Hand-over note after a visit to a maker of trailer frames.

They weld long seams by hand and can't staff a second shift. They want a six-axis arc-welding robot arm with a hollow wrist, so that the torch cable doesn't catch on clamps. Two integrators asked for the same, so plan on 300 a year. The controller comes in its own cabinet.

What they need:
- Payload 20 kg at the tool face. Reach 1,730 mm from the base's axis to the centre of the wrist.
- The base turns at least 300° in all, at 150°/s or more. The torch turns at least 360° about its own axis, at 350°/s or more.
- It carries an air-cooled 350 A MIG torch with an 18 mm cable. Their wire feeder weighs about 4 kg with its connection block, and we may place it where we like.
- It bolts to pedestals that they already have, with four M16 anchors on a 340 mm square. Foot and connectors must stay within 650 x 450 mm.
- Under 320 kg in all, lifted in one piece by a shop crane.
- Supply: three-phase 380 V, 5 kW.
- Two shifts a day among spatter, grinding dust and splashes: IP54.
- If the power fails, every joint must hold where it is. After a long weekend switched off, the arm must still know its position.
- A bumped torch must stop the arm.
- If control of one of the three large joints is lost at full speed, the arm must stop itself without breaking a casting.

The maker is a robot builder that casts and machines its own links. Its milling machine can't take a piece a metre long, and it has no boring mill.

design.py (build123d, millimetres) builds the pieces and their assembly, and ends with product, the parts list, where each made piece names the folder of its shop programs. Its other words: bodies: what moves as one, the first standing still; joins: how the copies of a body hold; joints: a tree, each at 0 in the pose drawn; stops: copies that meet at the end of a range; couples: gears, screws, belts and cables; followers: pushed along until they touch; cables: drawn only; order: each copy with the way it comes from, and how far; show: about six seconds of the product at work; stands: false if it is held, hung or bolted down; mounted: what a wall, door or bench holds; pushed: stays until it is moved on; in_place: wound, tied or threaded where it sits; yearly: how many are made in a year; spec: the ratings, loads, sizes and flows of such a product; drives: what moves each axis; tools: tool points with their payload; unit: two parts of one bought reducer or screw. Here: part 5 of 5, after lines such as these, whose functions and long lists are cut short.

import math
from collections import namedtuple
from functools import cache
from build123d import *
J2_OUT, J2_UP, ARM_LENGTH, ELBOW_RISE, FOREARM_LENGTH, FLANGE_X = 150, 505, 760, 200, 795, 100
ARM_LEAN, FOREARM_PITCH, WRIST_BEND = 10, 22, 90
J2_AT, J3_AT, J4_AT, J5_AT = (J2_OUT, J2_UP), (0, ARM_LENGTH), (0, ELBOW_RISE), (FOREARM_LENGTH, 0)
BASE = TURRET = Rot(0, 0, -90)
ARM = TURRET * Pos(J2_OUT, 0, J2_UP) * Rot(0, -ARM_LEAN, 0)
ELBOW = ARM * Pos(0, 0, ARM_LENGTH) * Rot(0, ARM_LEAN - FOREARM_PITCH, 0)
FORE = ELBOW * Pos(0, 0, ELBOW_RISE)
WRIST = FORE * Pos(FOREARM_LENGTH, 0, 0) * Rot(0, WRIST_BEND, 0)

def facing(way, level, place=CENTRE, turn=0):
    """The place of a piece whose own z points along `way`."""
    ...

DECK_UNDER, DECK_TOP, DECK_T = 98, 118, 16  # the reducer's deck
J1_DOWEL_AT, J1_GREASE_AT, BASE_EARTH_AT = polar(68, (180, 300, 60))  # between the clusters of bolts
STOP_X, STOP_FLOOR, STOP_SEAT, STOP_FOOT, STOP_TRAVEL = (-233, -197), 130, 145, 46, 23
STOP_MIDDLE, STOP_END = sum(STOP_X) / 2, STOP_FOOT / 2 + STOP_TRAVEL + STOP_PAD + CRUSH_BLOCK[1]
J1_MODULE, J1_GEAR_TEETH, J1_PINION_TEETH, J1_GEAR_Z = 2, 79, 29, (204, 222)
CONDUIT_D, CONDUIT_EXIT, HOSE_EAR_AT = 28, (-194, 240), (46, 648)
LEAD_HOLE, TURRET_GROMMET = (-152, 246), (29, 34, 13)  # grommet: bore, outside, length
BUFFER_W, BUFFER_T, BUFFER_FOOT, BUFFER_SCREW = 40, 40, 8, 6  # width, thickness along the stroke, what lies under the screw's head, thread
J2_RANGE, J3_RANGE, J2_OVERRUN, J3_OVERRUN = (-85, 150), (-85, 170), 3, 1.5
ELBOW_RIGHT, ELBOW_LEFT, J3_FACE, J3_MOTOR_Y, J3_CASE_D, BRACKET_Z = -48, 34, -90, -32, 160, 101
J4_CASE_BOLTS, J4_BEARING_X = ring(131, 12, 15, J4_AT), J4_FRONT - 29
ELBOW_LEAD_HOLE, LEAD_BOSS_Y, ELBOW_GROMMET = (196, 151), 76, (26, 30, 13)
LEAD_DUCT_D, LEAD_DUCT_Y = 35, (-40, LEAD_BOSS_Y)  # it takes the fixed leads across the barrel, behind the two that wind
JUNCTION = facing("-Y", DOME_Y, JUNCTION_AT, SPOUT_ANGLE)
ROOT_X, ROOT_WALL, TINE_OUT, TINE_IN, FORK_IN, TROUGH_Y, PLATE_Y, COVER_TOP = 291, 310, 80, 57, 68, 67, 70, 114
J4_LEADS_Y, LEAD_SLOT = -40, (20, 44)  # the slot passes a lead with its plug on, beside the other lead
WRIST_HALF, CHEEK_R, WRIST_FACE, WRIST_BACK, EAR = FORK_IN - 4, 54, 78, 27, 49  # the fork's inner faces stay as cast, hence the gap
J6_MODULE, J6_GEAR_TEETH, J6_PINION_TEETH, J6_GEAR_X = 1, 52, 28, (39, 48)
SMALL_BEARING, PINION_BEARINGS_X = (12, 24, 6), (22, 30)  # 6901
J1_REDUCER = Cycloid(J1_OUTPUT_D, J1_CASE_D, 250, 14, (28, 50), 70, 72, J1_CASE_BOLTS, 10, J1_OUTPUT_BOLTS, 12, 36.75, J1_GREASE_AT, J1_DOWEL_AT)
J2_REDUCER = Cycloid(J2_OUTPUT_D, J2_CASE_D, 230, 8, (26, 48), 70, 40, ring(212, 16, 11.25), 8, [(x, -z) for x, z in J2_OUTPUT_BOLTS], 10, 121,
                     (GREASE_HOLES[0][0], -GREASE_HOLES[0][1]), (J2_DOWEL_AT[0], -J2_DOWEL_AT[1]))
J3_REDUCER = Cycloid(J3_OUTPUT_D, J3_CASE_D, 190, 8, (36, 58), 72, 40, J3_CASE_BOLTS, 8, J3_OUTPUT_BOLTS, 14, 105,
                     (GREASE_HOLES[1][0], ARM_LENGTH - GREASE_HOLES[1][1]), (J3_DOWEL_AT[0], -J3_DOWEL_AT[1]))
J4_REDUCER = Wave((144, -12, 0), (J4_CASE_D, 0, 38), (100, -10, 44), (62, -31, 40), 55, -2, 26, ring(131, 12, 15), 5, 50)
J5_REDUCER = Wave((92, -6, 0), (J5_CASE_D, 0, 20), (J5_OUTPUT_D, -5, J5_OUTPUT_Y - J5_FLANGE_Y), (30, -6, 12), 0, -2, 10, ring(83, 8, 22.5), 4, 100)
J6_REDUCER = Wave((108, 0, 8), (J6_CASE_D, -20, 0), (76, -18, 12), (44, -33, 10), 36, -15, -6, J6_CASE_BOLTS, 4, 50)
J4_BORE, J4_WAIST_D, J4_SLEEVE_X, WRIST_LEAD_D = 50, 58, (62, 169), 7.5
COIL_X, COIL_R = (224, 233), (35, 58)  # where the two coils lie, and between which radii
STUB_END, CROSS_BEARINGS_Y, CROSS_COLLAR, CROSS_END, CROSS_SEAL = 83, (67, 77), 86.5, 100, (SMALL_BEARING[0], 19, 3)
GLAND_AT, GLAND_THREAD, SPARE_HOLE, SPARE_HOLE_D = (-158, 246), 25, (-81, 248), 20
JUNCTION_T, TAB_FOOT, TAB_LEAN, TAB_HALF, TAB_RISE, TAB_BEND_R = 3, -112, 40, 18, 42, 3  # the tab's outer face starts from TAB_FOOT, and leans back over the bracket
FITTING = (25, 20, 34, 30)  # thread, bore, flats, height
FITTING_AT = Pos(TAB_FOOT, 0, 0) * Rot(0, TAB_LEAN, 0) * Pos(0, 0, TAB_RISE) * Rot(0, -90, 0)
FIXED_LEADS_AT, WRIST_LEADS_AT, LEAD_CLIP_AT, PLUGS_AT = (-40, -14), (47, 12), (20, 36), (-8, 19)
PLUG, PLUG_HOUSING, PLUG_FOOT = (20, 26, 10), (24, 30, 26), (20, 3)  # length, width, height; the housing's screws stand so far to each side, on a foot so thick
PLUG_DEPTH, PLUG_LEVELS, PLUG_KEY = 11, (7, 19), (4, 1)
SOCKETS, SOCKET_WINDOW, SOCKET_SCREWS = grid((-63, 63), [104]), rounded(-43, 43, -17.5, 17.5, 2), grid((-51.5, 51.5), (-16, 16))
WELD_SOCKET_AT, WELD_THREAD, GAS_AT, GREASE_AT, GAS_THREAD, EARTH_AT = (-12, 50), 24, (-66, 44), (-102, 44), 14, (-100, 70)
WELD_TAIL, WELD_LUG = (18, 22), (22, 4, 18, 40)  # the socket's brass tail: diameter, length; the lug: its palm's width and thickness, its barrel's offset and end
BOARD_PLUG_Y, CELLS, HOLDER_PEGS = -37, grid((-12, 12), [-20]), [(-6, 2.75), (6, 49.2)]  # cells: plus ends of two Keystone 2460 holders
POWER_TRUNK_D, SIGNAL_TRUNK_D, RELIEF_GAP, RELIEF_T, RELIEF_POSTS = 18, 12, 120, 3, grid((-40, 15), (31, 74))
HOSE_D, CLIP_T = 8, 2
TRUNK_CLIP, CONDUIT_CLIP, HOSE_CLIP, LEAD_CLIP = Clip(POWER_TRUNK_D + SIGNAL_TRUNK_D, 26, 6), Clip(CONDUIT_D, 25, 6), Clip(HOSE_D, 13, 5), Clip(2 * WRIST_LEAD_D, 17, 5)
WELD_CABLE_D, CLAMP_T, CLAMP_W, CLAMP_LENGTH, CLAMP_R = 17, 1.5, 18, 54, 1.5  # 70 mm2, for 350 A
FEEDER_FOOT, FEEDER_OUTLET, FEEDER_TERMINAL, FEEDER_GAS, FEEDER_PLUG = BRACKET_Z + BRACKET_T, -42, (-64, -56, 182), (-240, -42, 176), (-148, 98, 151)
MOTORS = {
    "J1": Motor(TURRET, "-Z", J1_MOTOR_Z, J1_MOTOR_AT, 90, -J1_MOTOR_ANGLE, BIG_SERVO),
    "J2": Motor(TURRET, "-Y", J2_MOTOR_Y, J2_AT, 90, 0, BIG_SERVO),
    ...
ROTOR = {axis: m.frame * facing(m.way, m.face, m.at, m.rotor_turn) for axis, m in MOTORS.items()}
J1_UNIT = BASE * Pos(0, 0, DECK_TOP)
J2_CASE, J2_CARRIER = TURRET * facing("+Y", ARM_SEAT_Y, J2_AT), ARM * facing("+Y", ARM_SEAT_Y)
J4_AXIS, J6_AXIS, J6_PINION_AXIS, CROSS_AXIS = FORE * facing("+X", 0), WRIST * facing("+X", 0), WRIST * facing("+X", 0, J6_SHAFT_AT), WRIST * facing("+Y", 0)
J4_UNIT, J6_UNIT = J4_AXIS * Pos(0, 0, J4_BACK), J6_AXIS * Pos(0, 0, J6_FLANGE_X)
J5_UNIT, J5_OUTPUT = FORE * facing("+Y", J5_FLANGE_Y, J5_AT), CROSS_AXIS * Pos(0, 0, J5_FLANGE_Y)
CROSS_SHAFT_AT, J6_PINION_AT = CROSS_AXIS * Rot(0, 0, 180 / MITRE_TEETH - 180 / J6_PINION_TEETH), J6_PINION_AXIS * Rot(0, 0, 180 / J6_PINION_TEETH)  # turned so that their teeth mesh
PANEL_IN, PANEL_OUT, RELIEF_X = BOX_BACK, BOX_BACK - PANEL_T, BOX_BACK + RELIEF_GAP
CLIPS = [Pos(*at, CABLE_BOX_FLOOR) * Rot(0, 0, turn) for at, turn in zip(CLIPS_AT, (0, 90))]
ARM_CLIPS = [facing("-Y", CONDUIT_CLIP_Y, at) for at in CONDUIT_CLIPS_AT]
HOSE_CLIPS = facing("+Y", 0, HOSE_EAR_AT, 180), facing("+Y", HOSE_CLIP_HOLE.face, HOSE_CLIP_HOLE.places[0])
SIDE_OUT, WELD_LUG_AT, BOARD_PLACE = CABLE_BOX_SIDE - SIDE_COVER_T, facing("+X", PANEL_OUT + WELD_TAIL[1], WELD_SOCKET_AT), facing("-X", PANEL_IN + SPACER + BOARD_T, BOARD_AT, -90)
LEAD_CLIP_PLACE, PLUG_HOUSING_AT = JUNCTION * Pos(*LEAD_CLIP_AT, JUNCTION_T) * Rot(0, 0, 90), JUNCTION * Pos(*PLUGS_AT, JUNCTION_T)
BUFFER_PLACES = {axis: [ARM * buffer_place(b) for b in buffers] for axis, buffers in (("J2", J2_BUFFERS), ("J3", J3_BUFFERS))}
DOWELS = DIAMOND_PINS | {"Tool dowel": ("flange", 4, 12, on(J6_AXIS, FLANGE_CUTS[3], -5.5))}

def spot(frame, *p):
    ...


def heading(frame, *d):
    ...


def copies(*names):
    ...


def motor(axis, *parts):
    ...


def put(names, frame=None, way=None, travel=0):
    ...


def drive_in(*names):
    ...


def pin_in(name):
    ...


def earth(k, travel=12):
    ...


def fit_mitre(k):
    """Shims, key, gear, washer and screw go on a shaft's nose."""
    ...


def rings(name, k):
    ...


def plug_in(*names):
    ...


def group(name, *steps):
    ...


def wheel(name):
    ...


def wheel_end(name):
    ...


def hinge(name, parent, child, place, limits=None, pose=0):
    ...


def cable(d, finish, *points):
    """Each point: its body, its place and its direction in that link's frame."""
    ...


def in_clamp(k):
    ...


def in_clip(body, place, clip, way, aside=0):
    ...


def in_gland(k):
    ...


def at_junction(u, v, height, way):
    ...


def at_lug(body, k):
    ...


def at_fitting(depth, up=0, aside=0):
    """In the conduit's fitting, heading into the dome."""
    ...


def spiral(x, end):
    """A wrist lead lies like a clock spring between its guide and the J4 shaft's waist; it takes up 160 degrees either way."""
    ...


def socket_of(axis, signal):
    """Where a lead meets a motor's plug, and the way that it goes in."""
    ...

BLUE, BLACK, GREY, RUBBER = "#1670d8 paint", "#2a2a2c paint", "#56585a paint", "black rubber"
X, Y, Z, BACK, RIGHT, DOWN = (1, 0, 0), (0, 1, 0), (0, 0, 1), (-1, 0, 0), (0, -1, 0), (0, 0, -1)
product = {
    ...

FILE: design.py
    "joins": [[a, b, "press"] for a, b in [
        ("J1 cable tube-1", "Base-1"), ("J1 tube seal-1", "Turret-1"), ("J4 sleeve-1", "J4 shaft-1"), ("J4 bearing inner ring-1", "J4 shaft-1"),
        ("J4 seal-1", "Elbow housing-1"), ("J4 sleeve seal-1", "Belt case-1"), ("J5 bearing inner ring-1", "Stub axle-1"), ("J6 gear-1", "J6 wave generator-1"),
        ("J6 tube seal-1", "Wrist body-1"), ("J6 seal-1", "Wrist plate-1"), ("J6 cable tube-1", "Tool flange-1"),
        ("Cross shaft key-1", "Cross shaft-1"), ("Lead grommet-1", "Turret-1"), ("Small grommet-1", "Lead duct-1"), ("Small grommet-3", "Lead duct-1"), ("Small grommet-2", "J6 cable tube-1"),
        ("J1 tube grommet-1", "J1 cable tube-1"), ("Blind grommet-1", "Turret side cover-1"), ("Lead duct-1", "Elbow housing-1"), ("Coil guide-1", "Elbow housing-1"), ("Slot grommet-1", "J4 shaft-1"),
        ("Mitre key-1", "Cross shaft-1"), ("Mitre key-2", "J6 pinion-1"), ("Chamber cap-1", "Wrist body-1"), ("Cross shaft seal-1", "Stub axle-1"), ("J5 zero plug-1", "Forearm-1"),
        *[(ring, "J1 centre gear-1") for ring in copies("Gear bearing inner ring")], ("Small grommet-4", "Harness bracket-1"), ("Small grommet-5", "Harness bracket-1"),
        *zip(copies(*DOWELS), ["Base-1", "Lower arm-1", "Lower arm-1", "J4 shaft-1", "Wrist body-1", "Tool flange-1"]),
        *[(ring, "Cross shaft-1") for ring in copies("Sealed bearing inner ring")], *[(ring, "J6 pinion-1") for ring in copies("Small bearing inner ring")]]]
    + [["Shock sensor-1", "Torch mount-1", "clamp"], ["Lead tie-1", "J4 shaft-1", "tie"]]
    + [[f"Stop pad-{k}", f"Crush block-{k}", "glue"] for k in (1, 2)] + [[f"Clamp liner-{k}", f"Cable clamp-{k}", "clamp"] for k in (1, 2)],
    # J2 goes past 120 degrees on a pedestal only: the controller keeps arm and torch off the floor, the base and the turret.
    "joints": [
        hinge("J1", "base", "turret", J1_UNIT * Pos(0, 0, 40), (-175, 175)),
        hinge("J2", "turret", "arm", J2_CASE * Pos(0, 0, 40), J2_RANGE, -ARM_LEAN),
        hinge("J3", "arm", "elbow", ARM * facing("-Y", J3_FACE - 20, J3_AT), J3_RANGE, FOREARM_PITCH - ARM_LEAN),
        hinge("J4", "elbow", "forearm", J4_UNIT * Pos(0, 0, 30), (-150, 150)),
        hinge("J5", "forearm", "wrist", CROSS_AXIS, (-105, 130), WRIST_BEND),
        hinge("J6", "wrist", "flange", J6_UNIT, (-220, 220)),
        {"name": "J1 stop", "type": "slide", "on": "base", "moves": "J1 stop", "at": spot(BASE, STOP_MIDDLE, 0, STOP_FLOOR + 7), "axis": heading(BASE, *Y), "range": [-STOP_TRAVEL, STOP_TRAVEL]},
        hinge("J1 gear", "turret", "J1 gear", TURRET * Pos(0, 0, J1_GEAR_Z[0])),
        hinge("J4 input", "elbow", "J4 input", J4_UNIT), hinge("J5 input", "forearm", "J5 input", J5_UNIT), hinge("J6 input", "wrist", "J6 input", J6_UNIT),
        hinge("J6 pinion", "wrist", "J6 pinion", J6_PINION_AXIS * Pos(0, 0, PINION_BEARINGS_X[1])), hinge("J6 shaft", "wrist", "J6 shaft", CROSS_AXIS * Pos(0, 0, CROSS_BEARINGS_Y[1])),
        *[hinge(f"{axis} rotor", link, f"{axis} rotor", ROTOR[axis]) for axis, link in zip(MOTORS, ("turret", "turret", "elbow", "elbow", "forearm", "forearm"))],
    ],
    "stops": [{"joint": "J1 stop", "at": side * STOP_TRAVEL, "between": ["Stop block-1", pad]} for side, pad in zip((1, -1), copies("Stop pad"))],
    "followers": [{"joint": "J1 stop", "between": ["Stop block-1", "Turret-1"], "pushed": True}],
    # The J6 belt runs on the J5 axis, so the J6 motor also turns with J5, which the controller makes up for; the couples leave that share out
    "couples": [
        {"follows": "J1 gear", "drive": "J1", "ratio": -J1_REDUCER.ratio, "between": ["J1 centre gear-1", "J1 reducer carrier-1"], "unit": True},
        {"follows": "J1 rotor", "drive": "J1 gear", "ratio": J1_GEAR_TEETH / J1_PINION_TEETH, "between": ["J1 pinion-1", "J1 centre gear-1"]},
        {"follows": "J2 rotor", "drive": "J2", "ratio": -J2_REDUCER.ratio, "between": ["J2 input gear-1", "J2 reducer carrier-1"], "unit": True},
        {"follows": "J3 rotor", "drive": "J3", "ratio": -J3_REDUCER.ratio, "between": ["J3 input gear-1", "J3 reducer carrier-1"], "unit": True},
        *[{"follows": f"{axis} input", "drive": axis, "ratio": -w.ratio, "between": [f"{axis} wave generator-1", f"{axis} reducer output-1"], "unit": True}
          for axis, w in (("J4", J4_REDUCER), ("J5", J5_REDUCER), ("J6", J6_REDUCER))],
        {"follows": "J6 pinion", "drive": "J6 input", "ratio": -J6_GEAR_TEETH / J6_PINION_TEETH, "between": ["J6 pinion-1", "J6 gear-1"]},
        {"follows": "J6 shaft", "drive": "J6 pinion", "ratio": -1, "between": ["Mitre gear-1", "Mitre gear-2"]},
        *[{"follows": f"{axis} rotor", "drive": drive, "between": [f"{axis} motor pulley-1", f"{axis} pulley-1"], "belt": f"{axis} belt-1"}
          for axis, drive in (("J4", "J4 input"), ("J5", "J5 input"), ("J6", "J6 shaft"))],
    ],
    # Rated torque is the lower of the reducer's rating and what the motor gives through all stages.
    # J1's bearing takes 2450 N m of tilt in starts and stops and 4900 N m in an emergency stop, and it also feels the forces at the J2 axis, 337 above and 150 ahead of it.
    # So in its ramps the controller holds J2 to 1600 N m, and to 1450 with J3 under 20 degrees. With the rated load and J1 at full speed
    # the tilt is then 2400 N m at most. J2's peak is for emergency stops.
    "drives": [{"joint": axis, "by": [f"{axis} motor stator-1", f"{axis} motor rotor-1"], "rated": rated, "peak": peak, "speed": speed, "brake": True, **({"with": "J5"} if axis == "J6" else {})}
               for axis, rated, peak, speed in (("J1", 980, 2450, 172), ("J2", 1225, 3060, 139), ("J3", 412, 1030, 259), ("J4", 43, 92, 294), ("J5", 52, 107, 294), ("J6", 22, 47, 427))],
    "tools": [{"on": "Tool flange-1", "at": spot(WRIST, FLANGE_X, 0, 0), "payload_kg": 20}],
    # Supply rails, all from the controller's cabinet through the sockets on the base:
    #   motor power: six servo drives on three-phase 380 V, peak 21 A (J1, J2), 14 A (J3), 6 A (J4), 4 A (J5, J6); power socket, power trunk, a lead to each motor
    #     J1 and J2 take two contacts a phase. The breaker, and the guard against each motor's overload, are in the cabinet. A core in each lead earths its motor and its link
    #     The connector plate, the base, the turret and the lower arm each have an earth wire of their own, on a toothed washer on bare metal
    #     The harness bracket is screwed to a bare, machined face of the elbow, which the J3 and J4 leads earth
    #   brakes: 24 V, 1 A each, from the brake relays; two cores in each motor's power lead
    #   encoders: 5 V, 0.1 A each, with a serial pair to their drives; signal socket, signal trunk, a lead to each encoder
    #   encoder backup: 3.6 V, 0.3 mA, from the battery board, through a fuse and a diode for each cell, into the signal socket
    #   feeder and gas valve: 24 V, 4 A from the welding supply; cores in the conduit. Welding current: 350 A, welding socket to feeder terminal to torch
    #   stop circuit: the shock sensor's contact, in the torch cable and the conduit, opens the cabinet's safety relay with the stop buttons; this cuts the drives and closes the brakes
    # The harness is one loom from the base's sockets to the motors, with no joint on the way: the trunks' sleeves end in the turret's clip, where the J1 and J2 leads branch off
    #   and the other cores go on into the conduit. Its plugs are fitted once it is drawn in. Only the two wrist leads have a connector of their own, under the dome
    # The keyed plugs at the motors are not drawn
    "cables": [
        cable(POWER_TRUNK_D, RUBBER, ("base", (PANEL_OUT + 16, *SOCKETS[0]), X), *in_gland(0), ("base", (-80, -30, 42), (1, 0.35, 0)), ("base", (-8, -8, 107), (0.1, 0.1, 1)), ("turret", (-5, -3, 237), (-0.4, -0.3, 1)),
              ("turret", (-55, -19, 274), (-1, -0.2, 0.1)), ("turret", (-130, -43, 239), (-0.7, -0.8, -1)), in_clip("turret", CLIPS[0], TRUNK_CLIP, -1, -6)),  # power trunk
        cable(SIGNAL_TRUNK_D, RUBBER, ("base", (PANEL_OUT + 16, *SOCKETS[1]), X), *in_gland(2), ("base", (-66, 22, 52), (1, -0.2, 0.1)), ("base", (-12, 12, 105), (0.1, 0, 1)), ("turret", (-10, 12, 234), (-0.2, -0.2, 1)),
              ("turret", (-56, -4, 272), (-1, -0.3, 0)), ("turret", (-146, -33, 228), (-1, -0.9, -0.7)), in_clip("turret", CLIPS[0], TRUNK_CLIP, -1, 9)),  # signal trunk
        *[cable(d, RUBBER, in_clip("turret", CLIPS[0], TRUNK_CLIP, -1, aside), ("turret", spot(CLIPS[0], -TRUNK_CLIP.offset - aside, -26, 18), RIGHT),
                in_clip("turret", CLIPS[1], CONDUIT_CLIP, -1)) for d, aside in ((13, -6), (8, 9))],  # their cores for the elbow and wrist, into the conduit
        cable(4, RUBBER, ("base", spot(BOARD_PLACE, 0, BOARD_PLUG_Y, 7), BACK), ("base", spot(BOARD_PLACE, 0, BOARD_PLUG_Y - 12, 7), X), ("base", (-296, 32, 82), Z), ("base", (PANEL_OUT + 16, SOCKETS[1][0] - 28, SOCKETS[1][1]), BACK)),  # battery lead
        *[cable(4, "green plastic", at_lug("base", k), *way, ("base", (PANEL_OUT + 16, SOCKETS[0][0] + 33, SOCKETS[0][1] + dz), BACK))
          for k, dz, way in ((0, -6, [("base", (-300, -50, 80), (0.3, 1, 0.6))]),
                             (1, 6, [("base", (-30, 46, 78), (-1, -0.2, 0)), ("base", (-185, 20, 87), BACK), ("base", (-214, 20, 96), (-1, -0.1, 0.4))]))],  # earths of plate and base
        cable(4, "green plastic", at_lug("turret", 3), ("turret", spot(CLIPS[0], -TRUNK_CLIP.offset - 4, 0, 7), RIGHT)),  # the turret's earth, a core of the power trunk
        cable(4, "green plastic", at_lug("arm", 2), ("arm", (-4, -186, 128), (-0.6, -0.3, 1))),  # the arm's earth, a core of the conduit
        cable(6, "clear", ("base", (PANEL_OUT + 12, *GREASE_AT), X), ("base", (-215, -92, 36), (1, 0.15, 0)), ("base", (-81, -62, 68), (1, 0.1, 0.3)),
              ("base", (J1_GREASE_AT[0] - 20, J1_GREASE_AT[1], DECK_UNDER - 13), X)),  # J1's grease tube
        *[cable(d, RUBBER, in_clip("turret", CLIPS[0], TRUNK_CLIP, -1, 9 if signal else -6), ("turret", (LEAD_HOLE[0] + dx - 10, -132 - dz / 2, 242 + dz / 2), Z),
                ("turret", (LEAD_HOLE[0] + dx - 8, -100, 273 + dz), Y), ("turret", (LEAD_HOLE[0] + dx, -10, LEAD_HOLE[1] + dz), Y),
                ("turret", (LEAD_HOLE[0] + dx, 30, LEAD_HOLE[1] + dz), Y), *way, socket_of(axis, signal))
          for axis, signal, d, dx, dz, way in (("J1", False, 9, 7, -6, [("turret", (-186, 91, 339), (-0.1, 0, 1))]), ("J1", True, 6, -8, -6, [("turret", (-187, 74, 361), Z)]),
                                               ("J2", False, 9, 7, 5, [("turret", (-140, 82, 326), (0.1, -0.2, 1)), ("turret", (-91, 8, 442), (0.7, -0.1, 1))]),
                                               ("J2", True, 6, -8, 2, [("turret", (-165, 58, 326), (0, -0.5, 1)), ("turret", (-110, 11, 470), (0.7, 0.2, 1))]))],
        cable(CONDUIT_D, "#38393b rubber", in_clip("turret", CLIPS[1], CONDUIT_CLIP, -1), ("turret", (0, *CONDUIT_EXIT), X), ("turret", (55, -196, 247), (1, 0, 0.4)),
              ("turret", (135, -212, 345), (0.35, -0.2, 1)), ("arm", (-8, -218, 20), (-0.05, 0, 1)), in_clip("arm", ARM_CLIPS[0], CONDUIT_CLIP, 1), ("arm", (-48, -210, 400), Z),
              in_clip("arm", ARM_CLIPS[1], CONDUIT_CLIP, 1), ("arm", (-22, -198, 693), (-0.05, -0.35, 1)), ("elbow", (61, -234, 61), (1, 0.25, 0.6)),
              at_fitting(FITTING[3])),  # harness in its conduit. Its J3 loop bows outward over the axis, clear of the arm, and bends to about R55 at the ends of the range
        *[cable(d, RUBBER, at_fitting(FITTING[3]), at_fitting(-12, *lie), at_junction(FIXED_LEADS_AT[0] + 0.6 * dz + 2, FIXED_LEADS_AT[1] - 0.7 * dx, 0, (0.4, -0.2, -1)),
                *[("elbow", (ELBOW_LEAD_HOLE[0] + dx, y, ELBOW_LEAD_HOLE[1] + dz), Y) for y in (LEAD_DUCT_Y[0] - 4, LEAD_BOSS_Y + 4)], *way)
          for d, lie, dx, dz, way in (
              (8, (-6, 0), -7, -3, [("elbow", (168, 116, 126), (-0.9, 0.2, -1)), ("elbow", (130, 60, 72), (-0.5, -0.8, -1)), ("elbow", (118, 46, 25), (-0.3, 0, -1)), ("elbow", (49, 61, -123), (-1, 0.3, -0.2)), socket_of("J3", False)]),
              (5, (1, 1), -5, 7, [("elbow", (171, 117, 138), (-1, 0, -0.8)), ("elbow", (128, 71, 81), (-0.3, -0.6, -1)), ("elbow", (120, 56, 25), (-0.3, 0.1, -1)), ("elbow", (42, 104, -92), (-1, 0.3, -0.3)), socket_of("J3", True)]),
              (7, (-1.5, -6), 3, -8, [("elbow", (215, 113, 139), (1, 0.9, 0.5)), socket_of("J4", False)]), (5, (4.5, -5.5), 9, 1, [("elbow", (240, 110, 146), (1, 0.5, 0.1)), socket_of("J4", True)]),
              (5, (7, -1), 3, 8, [("elbow", (178, 123, 146), (-1, 0.1, -0.6)), ("elbow", (100, 90, 100), BACK), ("elbow", (-90, 90, 112), (-1, 0, 0.2)), ("elbow", FEEDER_PLUG, Z)]))],  # J3, J4; feeder, gas valve and shock sensor
        *[cable(6, RUBBER, at_fitting(FITTING[3]), at_fitting(-12, *lie), at_junction(PLUGS_AT[0] - PLUG_HOUSING[0], PLUGS_AT[1] - 6, JUNCTION_T + z, (1, 0.2, 0)))
          for lie, z in zip(((-2, 6.5), (4.5, 5.5)), PLUG_LEVELS)],  # the wrist's cores, to their sockets
        *[cable(WRIST_LEAD_D, RUBBER, at_junction(PLUGS_AT[0] - PLUG_DEPTH + PLUG[0], PLUGS_AT[1], JUNCTION_T + z, X), ("elbow", spot(LEAD_CLIP_PLACE, -LEAD_CLIP.offset - 0.8 * side, 0, LEAD_CLIP.d / 2 + 3 + 0.6 * side), heading(JUNCTION, 1, 0, -0.05 * side)),
                at_junction(WRIST_LEADS_AT[0] + 6, WRIST_LEADS_AT[1] - side, -7, (0.4, -0.2, -1)), ("elbow", (x, -48, ELBOW_RISE + 41), (0, 1, 0.4)), *spiral(x, end),
                ("forearm", (J4_BEARING_X - 8, J4_LEADS_Y + 4, -side), (1, -0.1, 0.3)), ("forearm", (ROOT_WALL + 8, J4_LEADS_Y, -side), X), *way, socket_of(axis, False))
          for axis, x, z, end, side, way in (("J6", COIL_X[0], PLUG_LEVELS[0], 250, -3.75, [("forearm", (419, -30, -22), (1, 0.2, -0.1))]),
                                             ("J5", COIL_X[1], PLUG_LEVELS[1], 232, 3.75, [("forearm", (364, -10, -29), (0.6, 1, 0))]))],  # hybrid leads: power, brake and encoder
        cable(WELD_CABLE_D, "#2c2c2e rubber", ("base", spot(WELD_LUG_AT, 0, *WELD_LUG[2:]), X), *in_gland(1), ("base", (-52, -5, 24), (1, 0, 0)), ("base", (12, -7, 101), (0.1, 0, 1)),
              ("turret", (15, -7, 229), (-0.3, -0.3, 1)), ("turret", (-23, -48, 272), (-0.8, -1, 0.1)), ("turret", (-102, -114, 260), (-1, -0.7, 0.3)), ("turret", (GLAND_AT[0], -190, GLAND_AT[1]), RIGHT),
              ("turret", (GLAND_AT[0], -235, GLAND_AT[1]), RIGHT), ("turret", (-143, -280, 259), (0.65, -1, 0.55)), ("turret", (10, -372, 374), (1, -0.35, 0.95)), ("turret", (108, -358, 524), (0.15, 0.4, 1)),
              ("arm", (-34, -303, 150), (-0.25, 0.45, 1)),
              in_clamp(0), ("arm", (-44, -270, 400), Z), in_clamp(1), ("arm", (-54, -250, 740), (-0.05, 0.05, 1)), ("elbow", (-84, -160, 156), (0.3, 1, 0.7)), ("elbow", FEEDER_TERMINAL, Y)),  # welding cable, with a loop for J2
        cable(HOSE_D, "#d8322a plastic", ("base", (PANEL_OUT + 12, *GAS_AT), X), ("base", (-212, -68, 26), (1, 0.1, -0.1)), ("base", (-105, 4, 14), (1, 0.8, 0.1)), ("base", (-28, 30, 36), (1, 0, 0.8)), ("base", (6, 16, 105), Z),
              ("turret", (7, 12, 239), (-0.1, -0.1, 1)), ("turret", (-27, 4, 280), (-1, -0.2, 0.1)), ("turret", (-118, -22, 276), (-1, 0, -0.3)), ("turret", (LEAD_HOLE[0] - 2, 20, LEAD_HOLE[1] + 9), Y),
              ("turret", (-157, 83, 407), (0, -0.4, 1)), ("turret", (-31, 17, 536), (1, 0, 0.2)),
              in_clip("turret", HOSE_CLIPS[0], HOSE_CLIP, 1), ("turret", (-41, -11, 727), (-1, 0.4, 0.2)), ("turret", (-168, 43, 713), (-1, -0.3, 0.1)), ("arm", (-314, -50, 301), (0.5, -1, 0.3)),
              ("arm", (-158, -125, 289), (1, -0.4, 0.1)), in_clip("arm", HOSE_CLIPS[1], HOSE_CLIP, -1), ("arm", (-147, -147, 486), (-1, 0.5, 0.4)), ("arm", (-385, -54, 609), (-0.9, 0.6, 1)),
              ("arm", (-405, -31, 731), (0.7, -0.3, 1)), ("elbow", (-251, -81, 124), (0.5, 0.2, 1)), ("elbow", FEEDER_GAS, (0, 1, 0.4))),  # shielding gas, with a loop each for J2 and J3
        cable(18, RUBBER, ("elbow", (FEEDER_OUTLET, *J4_AT), X), ("forearm", (J4_SLEEVE_X[0], 0, 0), X), ("forearm", (ROOT_WALL, 0, 0), X), ("forearm", (476, 0, 9), (1, 0, 0.2)),
              ("forearm", (709, 0, 80), (1, 0, -0.2)), ("wrist", (WRIST_BACK, 0, 0), X), ("flange", (134, 0, 0), X)),  # torch cable, bowed for J5's whole range
    ],
    "order": [
        put("Base"), put("J1 cable tube", BASE, "+Z", 15), put("J1 carrier O-ring", BASE, "+Z", 140), put("J1 tube grommet", BASE, "+Z", 12), pin_in("J1 dowel"),
        put("Grease elbow", BASE, "-Z", 12), *earth(1), *drive_in("Base earth screw"),
        put("Crush block", BASE, "+Z", 20), put("Stop pad", BASE, "+Z", 20), put("Stop block", BASE, "+Z", 20), put("Stop keeper", BASE, "+Z", 20), *drive_in("J1 stop screw", "Keeper screw"),
        group("connector plate", put("Connector plate"), put(["Power socket", "Signal socket", "Welding socket", "Gas coupling", "Grease coupling"], BASE, "-X", 20),
              *drive_in("Socket screw", "Earth screw"), *earth(0), put("Earth nut", BASE, "+X", 12),
              put(["Welding socket nut", "Gas coupling nut", "Grease coupling nut", "Board spacer", "Relief post"], BASE, "+X", 12), *plug_in("J1 inlet plug"),
              put("Battery board", BASE, "+X", 20), put("Welding lug", BASE, "+X", 10), *drive_in("Board screw", "Welding lug screw"),
              group("relief plate", put("Relief plate"), put([f"Cable gland-{k}" for k in (2, 3, 4)], BASE, "+X", 15), put([f"Cable gland nut-{k}" for k in (2, 3, 4)], BASE, "-X", 12)),
              put("@relief plate", BASE, "+X", 12), *drive_in("Relief screw")),
        put("@connector plate", BASE, "-X", 150), *drive_in("Connector plate screw"), put("Battery cover", BASE, "-X", 30), *drive_in("Battery cover screw"),
        group("turret", put("Turret"), put("Lead grommet", TURRET, "+Y", 12), put("J1 tube seal", TURRET, "-Z", 90), put("J1 case O-ring", TURRET, "-Z", 45),
              put(["Harness clip", "Conduit clip-1"], TURRET, "+Z", 110), *drive_in("Clip screw"),
              *earth(3, 120), put("Turret earth screw", TURRET, "+Z", 120),
              put("Hose clip-1", TURRET, "+Y", 10), *drive_in("Ear clip screw"), *plug_in("J1 outlet plug", "J2 outlet plug"),
              group("centre gear", put("J1 centre gear"), put(rings("Gear bearing", 1), TURRET, "-Z", 12), put(rings("Gear bearing", 2), TURRET, "+Z", 12)), put("@centre gear", TURRET, "-Z", 90),
              put(["J1 reducer case", "J1 reducer carrier", "J1 main bearing", "J1 output seal"], TURRET, "-Z", 70), *drive_in("J1 case screw")),
        put("@turret", BASE, "+Z", 140), *drive_in("J1 carrier screw"), put("J1 motor O-ring", TURRET, "+Z", 8),
        group("J1 motor", put(motor("J1")), wheel("J1 pinion"), *wheel_end("J1 pinion")), put("@J1 motor", TURRET, "+Z", 80), *drive_in("J1 motor screw"),
        put("J2 case O-ring", TURRET, "-Y", 28), put("J2 motor O-ring", TURRET, "+Y", 8),

        put(["J2 reducer case", "J2 reducer carrier", "J2 main bearing", "J2 output seal"], TURRET, "-Y", 40), *drive_in("J2 case screw"),
        group("J2 motor", put(motor("J2")), put("J2 input gear", TURRET, "-Y", 55), *drive_in("J2 gear screw")), put("@J2 motor", TURRET, "+Y", 160), *drive_in("J2 motor screw"),
        group("arm", put("Lower arm"), pin_in("J2 dowel"), pin_in("J3 dowel"), put(["J2 buffer", "J3 buffer", "Hose clip-2"], ARM, "+Y", 40), *drive_in("Hose clip screw"),
              *[put(f"{axis} buffer screw-{k}", place, "+Z", BUFFER_T + 10) for axis, places in BUFFER_PLACES.items() for k, place in enumerate(places, 1)]),
        put("@arm", ARM, "-Y", 60), *drive_in("J2 arm screw"), *plug_in("J2 inlet plug", "J3 inlet plug"),
        *earth(2), put(["Conduit clip-2", "Conduit clip-3"], ARM, "-Y", 70), *drive_in("Arm earth screw", "Conduit clip screw"),
        group("elbow", put("Elbow housing"), *plug_in("J3 outlet plug"), put("J3 case O-ring", ELBOW, "-Y", 20), put("J3 motor O-ring", ELBOW, "+Y", 70),
              put(["J3 reducer case", "J3 reducer carrier", "J3 main bearing", "J3 output seal"], ELBOW, "-Y", 30), *drive_in("J3 case screw"),
              group("J3 motor", put(motor("J3")), put("J3 input gear", ELBOW, "-Y", 55), *drive_in("J3 gear screw")), put("@J3 motor", ELBOW, "+Y", 170), *drive_in("J3 motor screw"),
              group("J4 reducer", put("J4 shaft"), put("J4 sleeve", ELBOW, "-X", 15), pin_in("J4 dowel"),
                    put(["J4 reducer case", "J4 crossed-roller bearing", "J4 reducer output", "J4 wave generator"], ELBOW, "-X", 110),
                    put("J4 shaft screw", ELBOW, "+X", 145), put("Slot grommet", ELBOW, "-X", 15), {**put("Lead tie"), "in_place": "tied"}),
              put("Coil guide", ELBOW, "+X", 80), *drive_in("Coil guide screw"), put("@J4 reducer", ELBOW, "-X", 190), *drive_in("J4 case screw"),
              put(rings("J4 bearing", 1), ELBOW, "+X", 35), put("J4 seal", ELBOW, "+X", 20),  # the bearing is warmed, and slips on
              put("Lead duct", ELBOW, "+Y", 130), put("Small grommet-1", ELBOW, "+Y", 12), put("Small grommet-3", ELBOW, "-Y", 12), put("Lifting eye", ELBOW, "+Z", 30),
              put("J4 motor plate", ELBOW, "-X", 10), *drive_in("J4 plate screw"), put(motor("J4"), ELBOW, "+X", 60), *drive_in("J4 motor screw"),
              wheel("J4 motor pulley"), put("J4 pulley", ELBOW, "-X", 50), *drive_in("J4 pulley screw"), put("J4 belt", ELBOW, "-X", 40), *wheel_end("J4 motor pulley"),
              group("belt case", put("Belt case"), put("J4 sleeve seal", ELBOW, "+X", 55)), put("@belt case", ELBOW, "-X", 60), *drive_in("Belt case screw")),
        put("@elbow", ARM, "+Y", 45), *drive_in("J3 arm screw"),
        put("Forearm", FORE, "+X", 15), *drive_in("Forearm screw"),
        group("wrist", put("Wrist body"), put("J6 tube seal", WRIST, "+X", 55), pin_in("J5 dowel"), *plug_in("Wrist inlet plug", "Wrist outlet plug")),
        put("@wrist", FORE, "+X", 130),
        put(["J5 reducer case", "J5 crossed-roller bearing", "J5 reducer output", "J5 wave generator"], FORE, "-Y", 35), *drive_in("J5 case screw", "J5 output screw"),
        put("Chamber cap", FORE, "+Y", 65),
        group("J6 pinion", put("J6 pinion"), put(rings("Small bearing", 2), WRIST, "-X", 30), put("Pinion cartridge", WRIST, "-X", 32), put("Bearing spacer", WRIST, "-X", 24),
              put(rings("Small bearing", 1), WRIST, "-X", 22), *fit_mitre(1)),
        put("@J6 pinion", WRIST, "+X", 80), *drive_in("Cartridge screw"),
        group("J6 reducer", put(["J6 reducer case", "J6 crossed-roller bearing", "J6 reducer output", "J6 wave generator"]), put("J6 gear", WRIST, "-X", 12)),
        put("@J6 reducer", WRIST, "+X", 45), *drive_in("J6 case screw"),
        group("wrist plate", put("Wrist plate"), put("J6 seal", WRIST, "+X", 10)), put("@wrist plate", WRIST, "+X", 10), *drive_in("Wrist plate screw"),
        group("flange", put("Tool flange"), put("J6 cable tube", WRIST, "-X", 15), pin_in("Tool dowel")), put("@flange", WRIST, "+X", 65), *drive_in("Flange screw"),
        put("Small grommet-2", WRIST, "-X", 14),
        group("stub", put("Stub axle"), put(rings("J5 bearing", 1), FORE, "-Y", 22), put("Cross shaft seal", FORE, "-Y", 8),
              group("cross shaft", put("Cross shaft"), put(rings("Sealed bearing", 1), FORE, "-Y", 28), put(rings("Sealed bearing", 2), FORE, "+Y", 28), put("Cross shaft key", CROSS_SHAFT_AT, "+Y", 5)),
              put("@cross shaft", FORE, "+Y", 40), *fit_mitre(0)),
        put("@stub", FORE, "+Y", 45), put("Bearing retainer", FORE, "+Y", 20), *drive_in("Stub screw"), put("J5 zero plug", FORE, "+Y", 10),
        *[step for k, (axis, side, way) in enumerate((("J5", "Right", "-Y"), ("J6", "Left", "+Y")), 1) for step in (
            group(f"{axis} motor", put(motor(axis)), put(f"Wrist motor plate-{k}", FORE, way, 35), *drive_in(f"{axis} motor screw"), wheel(f"{axis} motor pulley")),
            put(f"@{axis} motor", FORE, way, 140), *drive_in(f"{axis} plate screw"), wheel(f"{axis} pulley"), put(f"{axis} belt", FORE, way, 15),
            *wheel_end(f"{axis} motor pulley"), *wheel_end(f"{axis} pulley"), put(f"{side} cover", FORE, way, 35), *drive_in(f"{side} cover screw"))],
        group("harness bracket", put("Harness bracket"), put(["Small grommet-4", "Small grommet-5"], ELBOW, "-Y", 12), put("Conduit fitting", ELBOW * JUNCTION * FITTING_AT, "+Z", 14),
              put("Conduit fitting nut", ELBOW * JUNCTION * FITTING_AT, "-Z", 10), put(["Harness connector", "Wrist lead plug"], ELBOW, "-Y", 30), put("Lead clip", ELBOW, "-Y", 25),
              *drive_in("Harness connector screw", "Lead clip screw")),
        put("@harness bracket", ELBOW, "-Y", 30), *drive_in("Harness bracket screw"), put("Dome cover", ELBOW, "-Y", 70), *drive_in("Dome screw"),
        group("side cover", put("Turret side cover"), put("Cable gland", TURRET, "-Y", 15), put("Cable gland nut", TURRET, "+Y", 12), put("Blind grommet", TURRET, "-Y", 8)),
        put("@side cover", TURRET, "-Y", 15), *drive_in("Side cover screw"),
        put("Turret top cover", TURRET, "+Z", 10), *drive_in("Top cover screw"),
        put("Clamp liner", ARM, "-Y", 10), put("Cable clamp", ARM, "-Y", 25), *drive_in("Clamp screw"),
        put("Feeder bracket", ELBOW, "+Z", 40), *drive_in("Bracket screw"), put("Wire feeder", ELBOW, "+Z", 20), *drive_in("Feeder screw"), put("Feeder nut", ELBOW, "-Z", 10),
        put("Feeder terminal", ELBOW, "+X", 22), *drive_in("Terminal screw"),
        put("Torch mount", WRIST, "+X", 10), *drive_in("Mount screw"),
        put(["Shock sensor", "Torch boot", "Neck clamp", "Gooseneck", "Nozzle seat", "Gas nozzle", "Contact tip", "Torch cable nut", "Torch cable ferrule", "Torch cable boot"], WRIST, "+X", 105),
        *drive_in("Pinch screw"),
    ],
    "show": [{"move": {"J1": -45, "J2": 38, "J3": -22, "J4": 0, "J5": -40, "J6": 0}, "seconds": 1.5},
             {"move": {"J1": -25, "J2": 44, "J3": -18, "J4": 25, "J5": -44, "J6": -110}, "seconds": 1},
             {"move": {"J1": 25, "J2": 44, "J3": -18, "J4": -25, "J5": -44, "J6": 115}, "seconds": 2, "steady": True},
             {"move": {"J1": 0, "J2": 0, "J3": 0, "J4": 0, "J5": 0, "J6": 0}, "seconds": 1.5}],
    "stands": False,
    "mounted": ["Base-1"],
    "spec": {"grams": 250000, "volts": 380, "watts": 5000},
}
